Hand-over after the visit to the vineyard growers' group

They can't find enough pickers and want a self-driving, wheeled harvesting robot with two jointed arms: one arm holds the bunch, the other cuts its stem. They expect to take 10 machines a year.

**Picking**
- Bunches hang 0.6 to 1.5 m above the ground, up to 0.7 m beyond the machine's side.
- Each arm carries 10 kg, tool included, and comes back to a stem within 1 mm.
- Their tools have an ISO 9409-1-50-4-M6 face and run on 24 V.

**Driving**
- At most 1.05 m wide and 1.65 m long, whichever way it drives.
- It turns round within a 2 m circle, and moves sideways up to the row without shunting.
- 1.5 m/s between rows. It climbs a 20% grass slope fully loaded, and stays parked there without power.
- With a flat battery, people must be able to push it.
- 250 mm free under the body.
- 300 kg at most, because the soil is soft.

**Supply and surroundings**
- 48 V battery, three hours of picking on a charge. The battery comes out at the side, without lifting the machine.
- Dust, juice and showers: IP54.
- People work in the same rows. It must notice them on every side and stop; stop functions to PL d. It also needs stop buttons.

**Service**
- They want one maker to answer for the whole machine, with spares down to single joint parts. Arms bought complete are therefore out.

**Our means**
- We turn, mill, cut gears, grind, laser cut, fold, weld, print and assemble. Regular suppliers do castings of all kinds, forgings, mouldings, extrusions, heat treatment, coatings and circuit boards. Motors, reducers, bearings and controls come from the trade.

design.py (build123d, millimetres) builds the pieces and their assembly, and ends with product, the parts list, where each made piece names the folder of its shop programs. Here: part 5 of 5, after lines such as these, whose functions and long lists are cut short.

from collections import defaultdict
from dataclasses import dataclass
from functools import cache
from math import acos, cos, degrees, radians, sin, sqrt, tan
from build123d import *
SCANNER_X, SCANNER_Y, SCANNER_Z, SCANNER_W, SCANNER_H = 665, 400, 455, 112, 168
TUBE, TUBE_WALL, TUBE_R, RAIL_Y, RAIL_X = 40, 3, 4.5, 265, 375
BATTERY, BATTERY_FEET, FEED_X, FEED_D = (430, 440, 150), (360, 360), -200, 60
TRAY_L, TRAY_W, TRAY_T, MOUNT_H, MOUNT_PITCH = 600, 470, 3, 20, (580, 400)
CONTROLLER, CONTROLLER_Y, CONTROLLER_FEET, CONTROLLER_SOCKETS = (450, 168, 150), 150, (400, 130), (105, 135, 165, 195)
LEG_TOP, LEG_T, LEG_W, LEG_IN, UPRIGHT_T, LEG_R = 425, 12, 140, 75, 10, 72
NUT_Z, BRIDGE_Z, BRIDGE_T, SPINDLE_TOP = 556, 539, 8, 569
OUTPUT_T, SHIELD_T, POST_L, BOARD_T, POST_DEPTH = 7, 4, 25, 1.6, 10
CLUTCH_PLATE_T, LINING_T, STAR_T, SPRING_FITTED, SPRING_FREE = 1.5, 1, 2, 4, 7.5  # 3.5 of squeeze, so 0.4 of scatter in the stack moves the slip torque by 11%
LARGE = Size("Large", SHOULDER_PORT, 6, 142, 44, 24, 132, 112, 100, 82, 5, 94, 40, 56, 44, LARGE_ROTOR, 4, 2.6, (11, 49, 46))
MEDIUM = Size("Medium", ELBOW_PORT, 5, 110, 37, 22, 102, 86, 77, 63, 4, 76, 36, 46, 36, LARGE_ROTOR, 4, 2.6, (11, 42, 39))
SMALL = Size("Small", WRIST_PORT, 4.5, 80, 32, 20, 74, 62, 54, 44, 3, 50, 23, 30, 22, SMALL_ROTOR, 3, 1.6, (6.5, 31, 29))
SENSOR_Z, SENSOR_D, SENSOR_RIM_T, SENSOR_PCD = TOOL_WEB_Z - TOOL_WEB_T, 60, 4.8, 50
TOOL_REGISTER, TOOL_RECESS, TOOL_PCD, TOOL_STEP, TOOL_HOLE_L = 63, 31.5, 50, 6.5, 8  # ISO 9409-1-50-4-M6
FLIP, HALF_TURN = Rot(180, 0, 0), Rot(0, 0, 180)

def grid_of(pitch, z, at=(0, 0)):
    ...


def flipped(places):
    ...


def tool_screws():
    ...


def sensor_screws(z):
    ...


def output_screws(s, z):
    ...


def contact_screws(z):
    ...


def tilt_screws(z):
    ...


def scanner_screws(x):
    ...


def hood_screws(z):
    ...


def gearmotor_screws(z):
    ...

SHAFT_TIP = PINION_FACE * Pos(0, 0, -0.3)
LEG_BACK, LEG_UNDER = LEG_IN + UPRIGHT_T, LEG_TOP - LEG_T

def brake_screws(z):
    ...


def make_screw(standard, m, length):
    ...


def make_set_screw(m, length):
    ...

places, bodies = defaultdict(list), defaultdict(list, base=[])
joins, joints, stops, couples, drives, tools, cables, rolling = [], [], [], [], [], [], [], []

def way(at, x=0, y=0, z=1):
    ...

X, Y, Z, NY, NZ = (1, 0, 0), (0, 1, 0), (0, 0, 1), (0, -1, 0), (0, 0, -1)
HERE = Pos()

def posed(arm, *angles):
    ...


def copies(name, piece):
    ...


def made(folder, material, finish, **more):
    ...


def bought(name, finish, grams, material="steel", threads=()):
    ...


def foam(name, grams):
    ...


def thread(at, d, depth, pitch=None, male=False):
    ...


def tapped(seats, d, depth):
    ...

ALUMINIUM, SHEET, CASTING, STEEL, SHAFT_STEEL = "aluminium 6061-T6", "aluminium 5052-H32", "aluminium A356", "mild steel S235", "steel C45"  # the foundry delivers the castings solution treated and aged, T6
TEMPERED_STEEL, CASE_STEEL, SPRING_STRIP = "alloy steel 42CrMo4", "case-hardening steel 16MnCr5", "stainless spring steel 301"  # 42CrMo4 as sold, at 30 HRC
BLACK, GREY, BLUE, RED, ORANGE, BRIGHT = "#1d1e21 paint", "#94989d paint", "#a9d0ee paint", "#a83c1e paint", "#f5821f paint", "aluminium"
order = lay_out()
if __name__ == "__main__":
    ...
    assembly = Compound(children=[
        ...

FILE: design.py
        *copies("Countersunk screw M4x10", make_screw("ISO10642", 4, 10)),  # Countersunk screw M4x10
        *copies("Countersunk screw M4x12", make_screw("ISO10642", 4, 12)),  # Countersunk screw M4x12
        *copies("Countersunk screw M5x10", make_screw("ISO10642", 5, 10)),  # Countersunk screw M5x10
        *copies("Countersunk screw M5x20", make_screw("ISO10642", 5, 20)),  # Countersunk screw M5x20
        *copies("Set screw M5x6", make_set_screw(5, 6)),  # Set screw M5x6
    ])
    steering = [joint["name"] for joint in joints if joint["name"].endswith("steering")]
    product = {
        "name": "Dual-arm vineyard harvesting robot",
        "yearly": 10,
        "pieces": {
            "Axle plate": made("axle_plate", "structural steel S355", BLACK),
            "Floor": made("floor", STEEL, BLACK),
            "Lower rail": made("lower_rail", STEEL, BLACK),
            "Post": made("post", STEEL, BLACK),
            "Brace": made("brace", STEEL, BLACK),
            "Top rail": made("top_rail", STEEL, BLACK),
            "End beam": made("end_beam", STEEL, BLACK),
            "Middle beam": made("middle_beam", STEEL, BLACK),
            "Beam sleeve": made("beam_sleeve", STEEL, BLACK),
            "Belly box": made("belly_box", STEEL, BLACK),
            "Belly rail": made("belly_rail", STEEL, BLACK),
            "Belly ledge": made("belly_ledge", STEEL, BLACK),
            "Tray": made("tray", SHEET, BRIGHT),
            "Side cover": made("side_cover", SHEET, BLACK),
            "Side door": made("side_door", SHEET, BLACK),
            "Panel end cover": made("panel_end_cover", SHEET, BLACK),
            "Far end cover": made("far_end_cover", SHEET, BLACK),
            "Pedestal hatch": made("pedestal_hatch", SHEET, BLACK),
            "Panel": made("panel", SHEET, "#aab6c4 paint"),
            "Deck": made("deck", SHEET, BRIGHT),
            "Deck spacer": bought("spacer 6.4x12x7", "zinc steel", 4.4),
            "Handle": bought("bridge handle, polyamide, 86 between holes", "black plastic", 45, "PA6-GF30"),
            "Side marker": made("side_marker", "PA12", RED),
            "Antenna pod": made("antenna_pod", "PA12", BLACK),
            "Scanner hood": made("scanner_hood", "PA12", ORANGE),
            "Scanner bracket": made("scanner_bracket", "structural steel S355", "#6a2a1c paint"),
            "Scanner": bought("outdoor safety laser scanner 24 V 7 W", "black plastic", 1150, "aluminium", threads=tapped(scanner_screws(-SCANNER_W / 2), 5, 10) + tapped(hood_screws(SCANNER_H), 4, 9)),
            "Pedestal sole": made("pedestal_sole", ALUMINIUM, BRIGHT),
            "Pedestal gable": made("pedestal_gable", ALUMINIUM, BRIGHT),
            "Pedestal wall": made("pedestal_wall", ALUMINIUM, BRIGHT),
            "Pedestal ridge": made("pedestal_ridge", ALUMINIUM, BRIGHT),
            "Arm seat": made("arm_seat", ALUMINIUM, BRIGHT),
            "Kingpin housing": made("kingpin_housing", ALUMINIUM, BLACK),
            "Spindle": made("spindle", SHAFT_STEEL, "zinc steel", threads=[thread(Pos(0, 0, SPINDLE_TOP), 30, 11, 1.5, True)]),
            "Spindle key": bought("parallel key DIN 6885 A 10x8x40", "steel", 24),
            "Taper bearing cone": bought("tapered roller bearing 32008 X", "steel", 175),
            "Taper bearing cup": bought("tapered roller bearing 32008 X", "steel", 100),
            "Lip seal": bought("shaft seal 48x68x7 NBR", "black rubber", 18, "rubber NBR"),
            "Steering gear": made("steering_gear", TEMPERED_STEEL, "blackened steel"),
            "Steering pinion": made("steering_pinion", CASE_STEEL, "blackened steel"),
            "Spindle nut": bought("self-locking slotted nut GUK M30x1.5", "steel", 60, threads=[thread(Pos(0, 0, 11), 30, 11, 1.5)]),
            "Axle nut": bought("self-locking slotted nut GUK M25x1.5", "steel", 45, threads=[thread(Pos(0, 0, 10.5), 25, 10.5, 1.5)]),
            "Steering bridge": made("steering_bridge", ALUMINIUM, BRIGHT),
            "Bridge spacer": made("bridge_spacer", ALUMINIUM, BRIGHT),
            "Steering gearmotor": bought("brushless servo gearmotor 48 V 200 W, 40:1 planetary of size 70 for a radial load of 2800 N, with brake and encoder", "dark grey paint", 2500, "aluminium", threads=tapped(flipped(gearmotor_screws(0)), 5, 9)),
            "Gearmotor shaft": bought("brushless servo gearmotor 48 V 200 W, 40:1 planetary of size 70 for a radial load of 2800 N, with brake and encoder", "steel", 170, threads=tapped([SHAFT_TIP], 5, 12.5)),
            "Pinion washer": bought("washer 5.3x20x1.5", "zinc steel", 3.4),
            "Steering code ring": bought("magnetic code ring, bore 50", "blackened steel", 45),
            "Steering read head": bought("absolute encoder read head 5 V", "black plastic", 8, "PBT-GF30"),
            "Leg top": made("leg_top", "structural steel S355", RED),
            "Leg upright": made("leg_upright", "structural steel S355", RED),
            "Leg rib": made("leg_rib", "structural steel S355", RED),
            "Axle cap": made("axle_cap", "PA12", BLACK),
            "Axle": made("axle", TEMPERED_STEEL, "blackened steel", threads=[thread(Pos(0, 0, -2 - LEG_BACK), 25, 10, 1.5, True)]),
            "Hub stator": bought("frameless outer-rotor motor 48 V 500 W, 10 N m, 23 N m at peak", "copper", 1900),
            "Hub magnets": bought("frameless outer-rotor motor 48 V 500 W, 10 N m, 23 N m at peak", "nickel", 480),
            "Hall board": bought("Hall sensor board 5 V, three latches", "green plastic", 12, "FR4"),
            "Magnet bell": made("magnet_bell", STEEL, "zinc steel"),
            "Sun gear": made("sun_gear", CASE_STEEL, "blackened steel"),
            "Sun bush": bought("plain bearing bush 20x22x15, bronze with PTFE", "bronze", 8, "phosphor bronze"),
            "Shim": bought("shim ring DIN 988 17x23x0.7", "steel", 1),
            "Planet": made("planet", TEMPERED_STEEL, "blackened steel"),
            "Planet pin": made("planet_pin", SHAFT_STEEL, "blackened steel"),
            "Planet carrier": made("planet_carrier", TEMPERED_STEEL, "blackened steel"),
            "Ring gear": made("ring_gear", TEMPERED_STEEL, "blackened steel"),
            "Hub shell": made("hub_shell", ALUMINIUM, "#6d6f70 paint"),
            "Rim flange": made("rim_flange", ALUMINIUM, "#6d6f70 paint"),
            "Hub lid": made("hub_lid", ALUMINIUM, BLACK),
            "Wheel disc": made("wheel_disc", SHEET, "#3a3a3a paint"),
            "Wheel brake": bought("spring-applied parking brake 48 V 35 W, 75 N m holding, with hand release", "blackened steel", 2200, threads=tapped(brake_screws(-LEG_IN), 6, 12)),
            "Brake disc": bought("spring-applied parking brake 48 V 35 W, 75 N m holding, with hand release", "dark grey plastic", 190),
            "Brake release screw": bought("spring-applied parking brake 48 V 35 W, 75 N m holding, with hand release", "#d8361c paint", 3.5),
            "Tyre": bought("foam-filled block-tread tyre 350x110 for an 8 inch rim", "#4a443e rubber", 2900, "rubber NR"),
            "Battery": bought("sealed lithium iron phosphate battery 48 V 75 Ah, IP67, with management board, switch input, thermistors and protection", "dark blue paint", 38000, threads=tapped(flipped(grid_of(BATTERY_FEET, 0)), 8, 14)),
            "Battery contacts": bought("sealed block of sprung battery contacts 48 V 100 A, with two signal contacts", "black plastic", 90, "PBT-GF30", threads=tapped(flipped(contact_screws(0)), 4, 7)),
            "Tilt sensor": bought("two-axis safety tilt sensor 24 V, PL d, with two switching outputs", "yellow plastic", 200, "PBT-GF30", threads=tapped(flipped(tilt_screws(0)), 4, 7)),
            "Arm controller": bought("arm controller 48 V DC 615 W, with safety board and two relays for the arm's supply", "light grey paint", 4300, "aluminium", threads=tapped(flipped(grid_of(CONTROLLER_FEET, 0)), 5, 10)),
            "Servo drive": bought("two-channel CAN servo drive 48 V 2 x 30 A, with safe torque off and brake outputs", "dark grey paint", 450, "aluminium"),
            "Computer": bought("fanless computer 24 V 60 W, with Ethernet and CAN", "aluminium", 1400, "aluminium"),
            "Inertial unit": bought("inertial unit with two-antenna GNSS receiver and Ethernet, 12 V 3 W", "#c0281e paint", 160, "aluminium"),
            "Brake resistor": bought("brake chopper 56 V with resistor 4.7 ohm 100 W", "aluminium", 350, "aluminium"),
            "Router": bought("wireless router 12 V 9 W", "dark grey paint", 280, "aluminium"),
            "Radio stop receiver": bought("two-channel radio stop receiver 24 V", "yellow plastic", 190, "aluminium"),
            "Mounting rail": bought("top-hat rail EN 60715 35x7.5", "zinc steel", 150),
            "Main fuse": bought("fuse holder with 80 A fuse, for rail", "grey plastic", 160, "PC-ABS V0"),
            "Contactor": bought("DC contactor 48 V 80 A, 24 V coil, with precharge, for rail", "dark grey plastic", 480, "PC-ABS V0"),
            "Bus terminals": bought("distribution terminals 48 V 125 A with eight fused ways, for rail", "blue plastic", 240, "PC-ABS V0"),
            "Control fuses": bought("terminals 48 V with five fused ways, for rail", "grey plastic", 170, "PC-ABS V0"),
            "Converter 24 V": bought("DC converter 48 V to 24 V 240 W, current limited, for rail", "aluminium", 760, "PC-ABS V0"),
            "Converter 12 V": bought("DC converter 48 V to 12 V 120 W, current limited, for rail", "aluminium", 510, "PC-ABS V0"),
            "Safety controller": bought("safety controller 24 V, PL d, with delayed outputs and Ethernet, for rail", "yellow plastic", 420, "PC-ABS V0"),
            "Network switch": bought("Ethernet switch 24 V, 12 ports, for rail", "grey plastic", 380, "PC-ABS V0"),
            "Rubber mount": bought("rubber mount 25x20, M6 thread at both ends", "black rubber", 22, "rubber NR", threads=tapped([FLIP, Pos(0, 0, MOUNT_H)], 6, 8.5)),
            "Cable gland": {"bought": "GLAND M16"},
            "Spindle grommet": bought("slit cable grommet for an 18 hole", "black rubber", 3, "rubber EPDM"),
            "Blanking plug": bought("blanking plug for a 20 hole", "black rubber", 3, "rubber EPDM"),
            "Twin grommet": bought("grommet for two cables, for a 20 hole", "black rubber", 3, "rubber EPDM"),
            "Axle socket": bought("sealed motor connector, nine pins, keyed", "black plastic", 5, "PBT-GF30"),
            "Fan": bought("fan 80x25 24 V 2 W", "black plastic", 85, "PBT-GF30"),
            "Filter holder": made("filter_holder", "PA12", BLACK),
            "Air filter": bought("washable filter foam 110x110x15", "dark grey foam", 6, "foam"),
            "GNSS antenna": bought("GNSS patch antenna 35x35", "beige plastic", 40, "ceramic"),
            "Push button": bought("push button 22 mm 24 V", "black plastic", 35, "PA6", threads=[thread(HERE, 22, 20, 1.5, True)]),
            "Key switch": bought("key switch 22 mm 24 V", "chrome", 60, "PA6", threads=[thread(HERE, 22, 20, 1.5, True)]),
            "Main switch": bought("rotary main switch 22 mm", "chrome", 70, "PA6", threads=[thread(HERE, 22, 20, 1.5, True)]),
            "Data socket": bought("sealed data socket with cap", "black plastic", 35, "PA6", threads=[thread(HERE, 22, 20, 1.5, True)]),
            "Charge socket": bought("charging socket 48 V 20 A with cap", "dark grey plastic", 55, "PA6", threads=[thread(HERE, 22, 20, 1.5, True)]),
            "Power socket": bought("M12 socket with cap", "black plastic", 18, "PA6", threads=[thread(HERE, 12, 14, 1, True)]),
            "Signal lamp": bought("signal lamp 24 V", "dark grey plastic", 8, "PA6", threads=[thread(HERE, 12, 14, 1, True)]),
            "Sounder": bought("sealed sounder 24 V", "black plastic", 22, "PA6"),
            "Aerial": bought("folding rod aerial", "black plastic", 30, "PA6", threads=[thread(HERE, 12, 12, 1, True)]),
            "Stop button": bought("emergency stop button 22 mm, two channels", "#d8361c plastic", 60, "PA6", threads=[thread(HERE, 22, 20, 1.5, True)]),
            "Panel seal M22": bought("rubber sealing washer 22x26x1", "black rubber", 0.2, "rubber NBR"),
            "Panel seal M12": bought("rubber sealing washer 12x16x1", "black rubber", 0.2, "rubber NBR"),
            "Panel nut M22": bought("panel nut M22", "nickel", 7, "brass", threads=[thread(Pos(0, 0, 4), 22, 4, 1.5)]),
            "Panel nut M12": bought("panel nut M12", "nickel", 4, "brass", threads=[thread(Pos(0, 0, 4), 12, 4, 1)]),
            "Foot": made("foot", ALUMINIUM, BRIGHT),
            "Base housing": made("base_housing", CASTING, GREY),
            "Shoulder housing": made("shoulder_housing", CASTING, GREY),
            "Elbow housing": made("elbow_housing", CASTING, GREY),
            "Long wrist housing": made("long_wrist_housing", CASTING, GREY),
            "Short wrist housing": made("short_wrist_housing", CASTING, GREY),
            "Elbow bend": made("elbow_bend", CASTING, GREY),
            "Upper root collar": made("upper_root_collar", ALUMINIUM, BRIGHT),
            "Upper arm tube": made("upper_arm_tube", ALUMINIUM, BRIGHT),
            "Upper head collar": made("upper_head_collar", ALUMINIUM, BRIGHT),
            "Fore root collar": made("fore_root_collar", ALUMINIUM, BRIGHT),
            "Forearm tube": made("forearm_tube", ALUMINIUM, BRIGHT),
            "Fore head collar": made("fore_head_collar", ALUMINIUM, BRIGHT),
            "Tool flange": made("tool_flange", ALUMINIUM, BRIGHT),
            "Shoulder band": made("shoulder_band", "rubber EPDM", "black rubber"),
            "Root band": made("root_band", "rubber EPDM", "black rubber"),
            "Elbow band": made("elbow_band", "rubber EPDM", "black rubber"),
            "Forearm band": made("forearm_band", "rubber EPDM", "black rubber"),
            "Wrist band": made("wrist_band", "rubber EPDM", "black rubber"),
            "Force sensor": bought("six-axis force and torque sensor 24 V, 100 N, 10 N m, stops for 2000 N and 60 N m, with ISO 9409-1-50-4-M6 face", "aluminium", 170, "aluminium", threads=tapped(sensor_screws(SENSOR_Z), 4, 8) + tapped(tool_screws(), 6, TOOL_HOLE_L)),
            "Sensor seal": bought("O-ring 73x2 silicone", "red rubber", 1, "silicone"),
            "Tool board": made("tool_board", "FR4", "green plastic"),
            "Board spacer": bought("spacer 3.2x6x3", "nickel", 0.5, "brass"),
            "Tool socket": bought("M8 socket, eight pins, 24 V", "nickel", 5, "brass", threads=[thread(HERE, 8, 6, 1, True)]),
            "Arm socket": bought("sealed connector 48 V 20 A with two data pins, keyed", "black plastic", 14, "PBT-GF30"),
            "Large cap": made("large_cap", "PA12", BLUE),
            "Large gasket": made("large_gasket", "foam", "#b4c4d0 foam"),
            "Large output flange": made("large_output_flange", ALUMINIUM, BRIGHT),
            "Large centre tube": made("large_centre_tube", "stainless steel 304", "stainless steel"),
            "Large motor carrier": made("large_motor_carrier", ALUMINIUM, BRIGHT),
            "Large rotor shaft": made("large_rotor_shaft", SHAFT_STEEL, "steel"),
            "Large end shield": made("large_end_shield", ALUMINIUM, BRIGHT),
            "Large servo board": made("large_servo_board", "FR4", "green plastic"),
            "Large reducer case": bought("strain wave reducer unit, size 32, 100:1, with crossed-roller bearing", "steel", 1500),
            "Large reducer output": bought("strain wave reducer unit, size 32, 100:1, with crossed-roller bearing", "steel", 1250, threads=tapped(flipped(output_screws(LARGE, OUTPUT_T)), LARGE.screw, 12)),
            "Large wave generator": bought("strain wave reducer unit, size 32, 100:1, with crossed-roller bearing", "steel", 350),
            "Large stator": bought("frameless motor 94 x 40, 48 V, 3.7 N m", "copper", 760),
            "Large magnet ring": bought("frameless motor 94 x 40, 48 V, 3.7 N m", "nickel", 150),
            "Large joint seal": bought("shaft seal 132x142x5 NBR", "black rubber", 14, "rubber NBR"),
            "Large brake spring": bought(f"wave spring 32x24.5, free length {SPRING_FREE}, 330 N at {SPRING_FITTED}", "stainless steel", 9, "stainless spring steel 301"),
            "Large brake star": made("large_brake_star", SPRING_STRIP, "stainless steel"),
            "Large clutch plate": made("large_clutch_plate", SPRING_STRIP, "stainless steel"),
            "Large brake lining": bought("friction washer 44x24.3x1 for a torque limiter", "dark brown plastic", 2, "phenolic laminate"),
            "Large tube seal": bought("shaft seal 16x22x3 NBR", "black rubber", 1.5, "rubber NBR"),
            "Large tube bush": bought("plain bearing bush 16x18x10, bronze with PTFE", "bronze", 4, "phosphor bronze"),
            "Large motor encoder ring": bought("magnetic code ring, bore 24", "blackened steel", 16),
            "Large output encoder ring": bought("absolute magnetic code ring, bore 16", "blackened steel", 3),
            "Medium cap": made("medium_cap", "PA12", BLUE),
            "Medium gasket": made("medium_gasket", "foam", "#b4c4d0 foam"),
            "Medium output flange": made("medium_output_flange", ALUMINIUM, BRIGHT),
            "Medium centre tube": made("medium_centre_tube", "stainless steel 304", "stainless steel"),
            "Medium motor carrier": made("medium_motor_carrier", ALUMINIUM, BRIGHT),
            "Medium rotor shaft": made("medium_rotor_shaft", SHAFT_STEEL, "steel"),
            "Medium end shield": made("medium_end_shield", ALUMINIUM, BRIGHT),
            "Medium servo board": made("medium_servo_board", "FR4", "green plastic"),
            "Medium reducer case": bought("strain wave reducer unit, size 25, 100:1, with crossed-roller bearing", "steel", 720),
            "Medium reducer output": bought("strain wave reducer unit, size 25, 100:1, with crossed-roller bearing", "steel", 560, threads=tapped(flipped(output_screws(MEDIUM, OUTPUT_T)), MEDIUM.screw, 12)),
            "Medium wave generator": bought("strain wave reducer unit, size 25, 100:1, with crossed-roller bearing", "steel", 160),
            "Medium stator": bought("frameless motor 76 x 36, 48 V, 2.1 N m", "copper", 480),
            "Medium magnet ring": bought("frameless motor 76 x 36, 48 V, 2.1 N m", "nickel", 110),
            "Medium joint seal": bought("shaft seal 100x110x5 NBR", "black rubber", 11, "rubber NBR"),
            "Medium brake spring": bought(f"wave spring 32x24.5, free length {SPRING_FREE}, 150 N at {SPRING_FITTED}", "stainless steel", 7, "stainless spring steel 301"),
            "Medium brake star": made("medium_brake_star", SPRING_STRIP, "stainless steel"),
            "Small cap": made("small_cap", "PA12", BLUE),
            "Small gasket": made("small_gasket", "foam", "#b4c4d0 foam"),
            "Small output flange": made("small_output_flange", ALUMINIUM, BRIGHT),
            "Small centre tube": made("small_centre_tube", "stainless steel 304", "stainless steel"),
            "Small motor carrier": made("small_motor_carrier", ALUMINIUM, BRIGHT),
            "Small rotor shaft": made("small_rotor_shaft", SHAFT_STEEL, "steel"),
            "Small end shield": made("small_end_shield", ALUMINIUM, BRIGHT),
            "Small servo board": made("small_servo_board", "FR4", "green plastic"),
            "Small reducer case": bought("strain wave reducer unit, size 17, 100:1, with crossed-roller bearing", "steel", 330),
            "Small reducer output": bought("strain wave reducer unit, size 17, 100:1, with crossed-roller bearing", "steel", 230, threads=tapped(flipped(output_screws(SMALL, OUTPUT_T)), SMALL.screw, 12)),
            "Small wave generator": bought("strain wave reducer unit, size 17, 100:1, with crossed-roller bearing", "steel", 70),
            "Small stator": bought("frameless motor 50 x 23, 48 V, 0.54 N m", "copper", 115),
            "Small magnet ring": bought("frameless motor 50 x 23, 48 V, 0.54 N m", "nickel", 25),
            "Small joint seal": bought("shaft seal 70x80x5 NBR", "black rubber", 8, "rubber NBR"),
            "Small brake spring": bought(f"wave spring 22x16.5, free length {SPRING_FREE}, 80 N at {SPRING_FITTED}", "stainless steel", 2.5, "stainless spring steel 301"),
            "Small brake star": made("small_brake_star", SPRING_STRIP, "stainless steel"),
            "Small clutch plate": made("small_clutch_plate", SPRING_STRIP, "stainless steel"),
            "Small brake lining": bought("friction washer 26x16.3x1 for a torque limiter", "dark brown plastic", 0.6, "phenolic laminate"),
            "Small tube seal": bought("shaft seal 10x14x3 NBR", "black rubber", 0.5, "rubber NBR"),
            "Small tube bush": bought("plain bearing bush 10x12x8, bronze with PTFE", "bronze", 2, "phosphor bronze"),
            "Small motor encoder ring": bought("magnetic code ring, bore 16", "blackened steel", 11),
            "Small output encoder ring": bought("absolute magnetic code ring, bore 10", "blackened steel", 1.3),
            "Brake solenoid": bought("tubular pull solenoid 14x20, 48 V, 3 W to pull and 1 W to hold, with sprung pin", "zinc steel", 21),
            "Brake pin": bought("tubular pull solenoid 14x20, 48 V, 3 W to pull and 1 W to hold, with sprung pin", "steel", 4.5),
            "Brake pin guide": made("brake_pin_guide", SHAFT_STEEL, "blackened steel"),
            "Standoff M3x25": bought("hexagon standoff M3x25, male and female", "nickel", 4.2, "brass", threads=[thread(HERE, 3, POST_DEPTH, male=True), thread(Pos(0, 0, 25), 3, POST_DEPTH)]),
            "Standoff M3x10": bought("hexagon standoff M3x10, male and female", "nickel", 1.7, "brass", threads=[thread(HERE, 3, 6, male=True), thread(Pos(0, 0, 10), 3, 7)]),
            "Insert M4x6": {"bought": "INSERT M4x6"},
            "Dowel 8x20": {"bought": "ISO2338 8x20"},
            "Dowel 10x32": {"bought": "ISO2338 10x32"},
            "Dowel 5x14": {"bought": "ISO2338 5x14"},
            "Lock nut M6": {"bought": "ISO7040 M6"},
            "Clinch nut M4": {"bought": "CLINCH M4"},
            "Clinch nut M5": {"bought": "CLINCH M5"},
            "Rivet nut M6": bought("flush knurled rivet nut M6", "zinc steel", 3.4, threads=tapped([Pos(0, 0, -TUBE_WALL - 2)], 6, 9)) | {"set": True},
            "Circlip 16": bought("circlip DIN 471 for a 16 shaft", "blackened steel", 0.7),
            "Circlip 24": bought("circlip DIN 471 for a 24 shaft", "blackened steel", 1.8),
            "Circlip 25": bought("circlip DIN 471 for a 25 shaft", "blackened steel", 1.9),
            "Hub seal": bought("O-ring 176x2 NBR", "black rubber", 2, "rubber NBR"),
            "Axle seal": bought("shaft seal 35x42x4 NBR", "black rubber", 3, "rubber NBR"),
            "Brake seal": bought("V-ring for a 160 shaft, NBR", "black rubber", 14, "rubber NBR"),
            "Left seam seal": foam("cord 6", 5),
            "Right seam seal": foam("cord 6", 5),
            "Nose seal": foam("cord 6", 1.5),
            "Floor seal": foam("strip 4.5x6", 35),
            "Deck seal": foam("strip 3.5x3", 10),
            "Bearing 6005 inner ring": {"bought": "BEARING 6005"},
            "Bearing 6005 outer ring": {"bought": "BEARING 6005"},
            "Bearing 6804 inner ring": {"bought": "BEARING 6804"},
            "Bearing 6804 outer ring": {"bought": "BEARING 6804"},
            "Bearing 6003 inner ring": {"bought": "BEARING 6003"},
            "Bearing 6003 outer ring": {"bought": "BEARING 6003"},
            "Bearing 6200 inner ring": {"bought": "BEARING 6200"},
            "Bearing 6200 outer ring": {"bought": "BEARING 6200"},
            "Bearing 6805 inner ring": {"bought": "BEARING 6805"},
            "Bearing 6805 outer ring": {"bought": "BEARING 6805"},
            "Bearing 6803 inner ring": {"bought": "BEARING 6803"},
            "Bearing 6803 outer ring": {"bought": "BEARING 6803"},
            "Button screw M3x6": {"bought": "ISO7380 M3x6"},
            "Button screw M3x8": {"bought": "ISO7380 M3x8"},
            "Button screw M4x10": {"bought": "ISO7380 M4x10"},
            "Button screw M4x16": {"bought": "ISO7380 M4x16"},
            "Button screw M4x30": {"bought": "ISO7380 M4x30"},
            "Button screw M4x6": {"bought": "ISO7380 M4x6"},
            "Button screw M4x8": {"bought": "ISO7380 M4x8"},
            "Button screw M5x10": {"bought": "ISO7380 M5x10"},
            "Button screw M5x12": {"bought": "ISO7380 M5x12"},
            "Button screw M5x8": {"bought": "ISO7380 M5x8"},
            "Button screw M6x10": {"bought": "ISO7380 M6x10"},
            "Button screw M6x16": {"bought": "ISO7380 M6x16"},
            "Button screw M6x20": {"bought": "ISO7380 M6x20"},
            "Button screw M8x12": {"bought": "ISO7380 M8x12"},
            "Cap screw M10x65": {"bought": "ISO4762 M10x65"},
            "Cap screw M3x16": {"bought": "ISO4762 M3x16"},
            "Cap screw M3x30": {"bought": "ISO4762 M3x30"},
            "Cap screw M4x12": {"bought": "ISO4762 M4x12"},
            "Cap screw M4x16": {"bought": "ISO4762 M4x16"},
            "Cap screw M4x30": {"bought": "ISO4762 M4x30"},
            "Cap screw M4x35": {"bought": "ISO4762 M4x35"},
            "Cap screw M5x12": {"bought": "ISO4762 M5x12"},
            "Cap screw M5x16": {"bought": "ISO4762 M5x16"},
            "Cap screw M5x40": {"bought": "ISO4762 M5x40"},
            "Cap screw M6x20": {"bought": "ISO4762 M6x20"},
            "Cap screw M6x35": {"bought": "ISO4762 M6x35"},
            "Cap screw M6x60": {"bought": "ISO4762 M6x60"},
            "Cap screw M8x20": {"bought": "ISO4762 M8x20"},
            "Cap screw M8x25": {"bought": "ISO4762 M8x25"},
            "Cap screw M8x30": {"bought": "ISO4762 M8x30"},
            "Countersunk screw M3x12": {"bought": "ISO10642 M3x12"},
            "Countersunk screw M4x10": {"bought": "ISO10642 M4x10"},
            "Countersunk screw M4x12": {"bought": "ISO10642 M4x12"},
            "Countersunk screw M5x10": {"bought": "ISO10642 M5x10"},
            "Countersunk screw M5x20": {"bought": "ISO10642 M5x20"},
            "Set screw M5x6": {"bought": "ISO4026 M5x6"},
        },
        "bodies": dict(bodies),
        "joins": joins,
        "joints": joints,
        "stops": stops,
        "couples": couples,
        "drives": drives,
        "tools": tools,
        "rolls": {"along": way(HERE, *X), "wheels": rolling},
        # 48 V: the main switch wakes the battery's management board. From the battery's contacts, the 80 A main fuse (8 mm cable, 16 mm2) feeds the
        #   control fuses directly, and the bus terminals through two contactors in series. The charge socket goes to the control fuses (25 A).
        # 24 V, 10 A: converter on the control fuses, so it is live before the contactors close: safety controller, network switch, computers, fans,
        #   scanners, tilt sensor, lamps and sounder. One fan blows in and the other out.
        # 12 V, 10 A: converter on the control fuses, for inertial unit, router and the panel's power sockets.
        # Ethernet (green), eleven ports of the switch: two computers, two arm controllers, two scanners, safety controller, inertial unit, router and
        #   two panel sockets. Two of the panel's aerials are the router's, and the third is the radio stop receiver's.
        # CAN (purple): the front computer is the master, and the bus runs from it through the four servo drives; the last one terminates it.
        # Stop circuit (yellow): stop buttons, key switches, reset, radio stop, tilt sensor and the scanners' safety outputs go to the safety controller.
        #   From 10% of cross slope on, the tilt sensor stops the wheels until both arms are in, and holds them there.
        #   A scanner's field gives a stop of category 2: wheels (1.5 m/s2, at which the robot can't tip) and arms brake under power, and stay powered.
        #   A stop button or the radio gives category 1: the same ramp, and 1.5 s later safe torque off, the contactors and the arm controllers' own
        #   relays drop, and the brakes close on axes that stand. The arm controllers keep their supply. Crabbing is limited to 0.5 m/s, and
        #   driving with an arm reached out to 0.3 m/s, or 0.15 m/s sideways, from which even a power failure can't tip the robot.
        # Each corner: a two-channel servo drive on a 25 A way of the bus (8 mm cable), with a 4 mm cable for safe torque off. Channel 1 reaches hub
        #   motor, Hall board and parking brake by the 9 mm torsion cable through the spindle, and in the axle by three wires of 2.5 mm2 (10 A/mm2 at
        #   peak) and a Hall lead; channel 2 the steering gearmotor, its brake and encoder by a 6 mm cable, and the read head by a 3 mm one.
        #   The brake chopper hangs on a 15 A way.
        # Each arm: its controller on a 20 A way of the control fuses (6 mm, 13 A), with a stop cable and Ethernet, and an 8 mm cable to the foot.
        #   From there three twisted pairs (48 V, 0 V, RS-485; 2 x 1 mm2 each to the elbow, then 2 x 0.35) run through the centre tubes from servo board
        #   to servo board, and twist through 360 degrees each way. Each board drives its own motor (three wires of 2.5 mm2 for 16 and 14 A, 0.75 mm2
        #   for 4 A at the wrists) and brake solenoid, and reads both code rings and its supply's voltage. If the supply fails, the turning motor feeds its board, which
        #   brakes it and holds the pin in until it is under 500 rpm. The tool board makes 24 V, 0.6 A for force sensor and tool socket, and has
        #   the tool's two outputs, two inputs and two analogue inputs.
        # The harness in the body is tied up to the beams, and its ties aren't drawn
        "cables": cables,
        "order": order,
        "show": [
            {"move": {"roll": 400}, "seconds": 0.8},
            {"move": {name: 90 for name in steering}, "seconds": 0.9},
            {"move": {**posed("A", -108, -22, 53, -81, -35, 0), **posed("B", -99, -55, 49, -73, 41, 0)}, "seconds": 1.5},  # A at the bunch, B at its stem
            {"move": {"A wrist 3": 45, "B wrist 3": -90}, "seconds": 0.8},
            {"move": {**posed("A", -135, -68, 75, -29, -82, 90), **posed("B", -93, -44, 50, -85, 46, 0)}, "seconds": 1.1},  # A sets the bunch down
            {"move": {**{name: 0 for name in steering}, **posed("A", *[0] * 6), **posed("B", *[0] * 6)}, "seconds": 1.7},
        ],
        "spec": {"grams": 300000, "volts": 48, "ip": 54},
    }
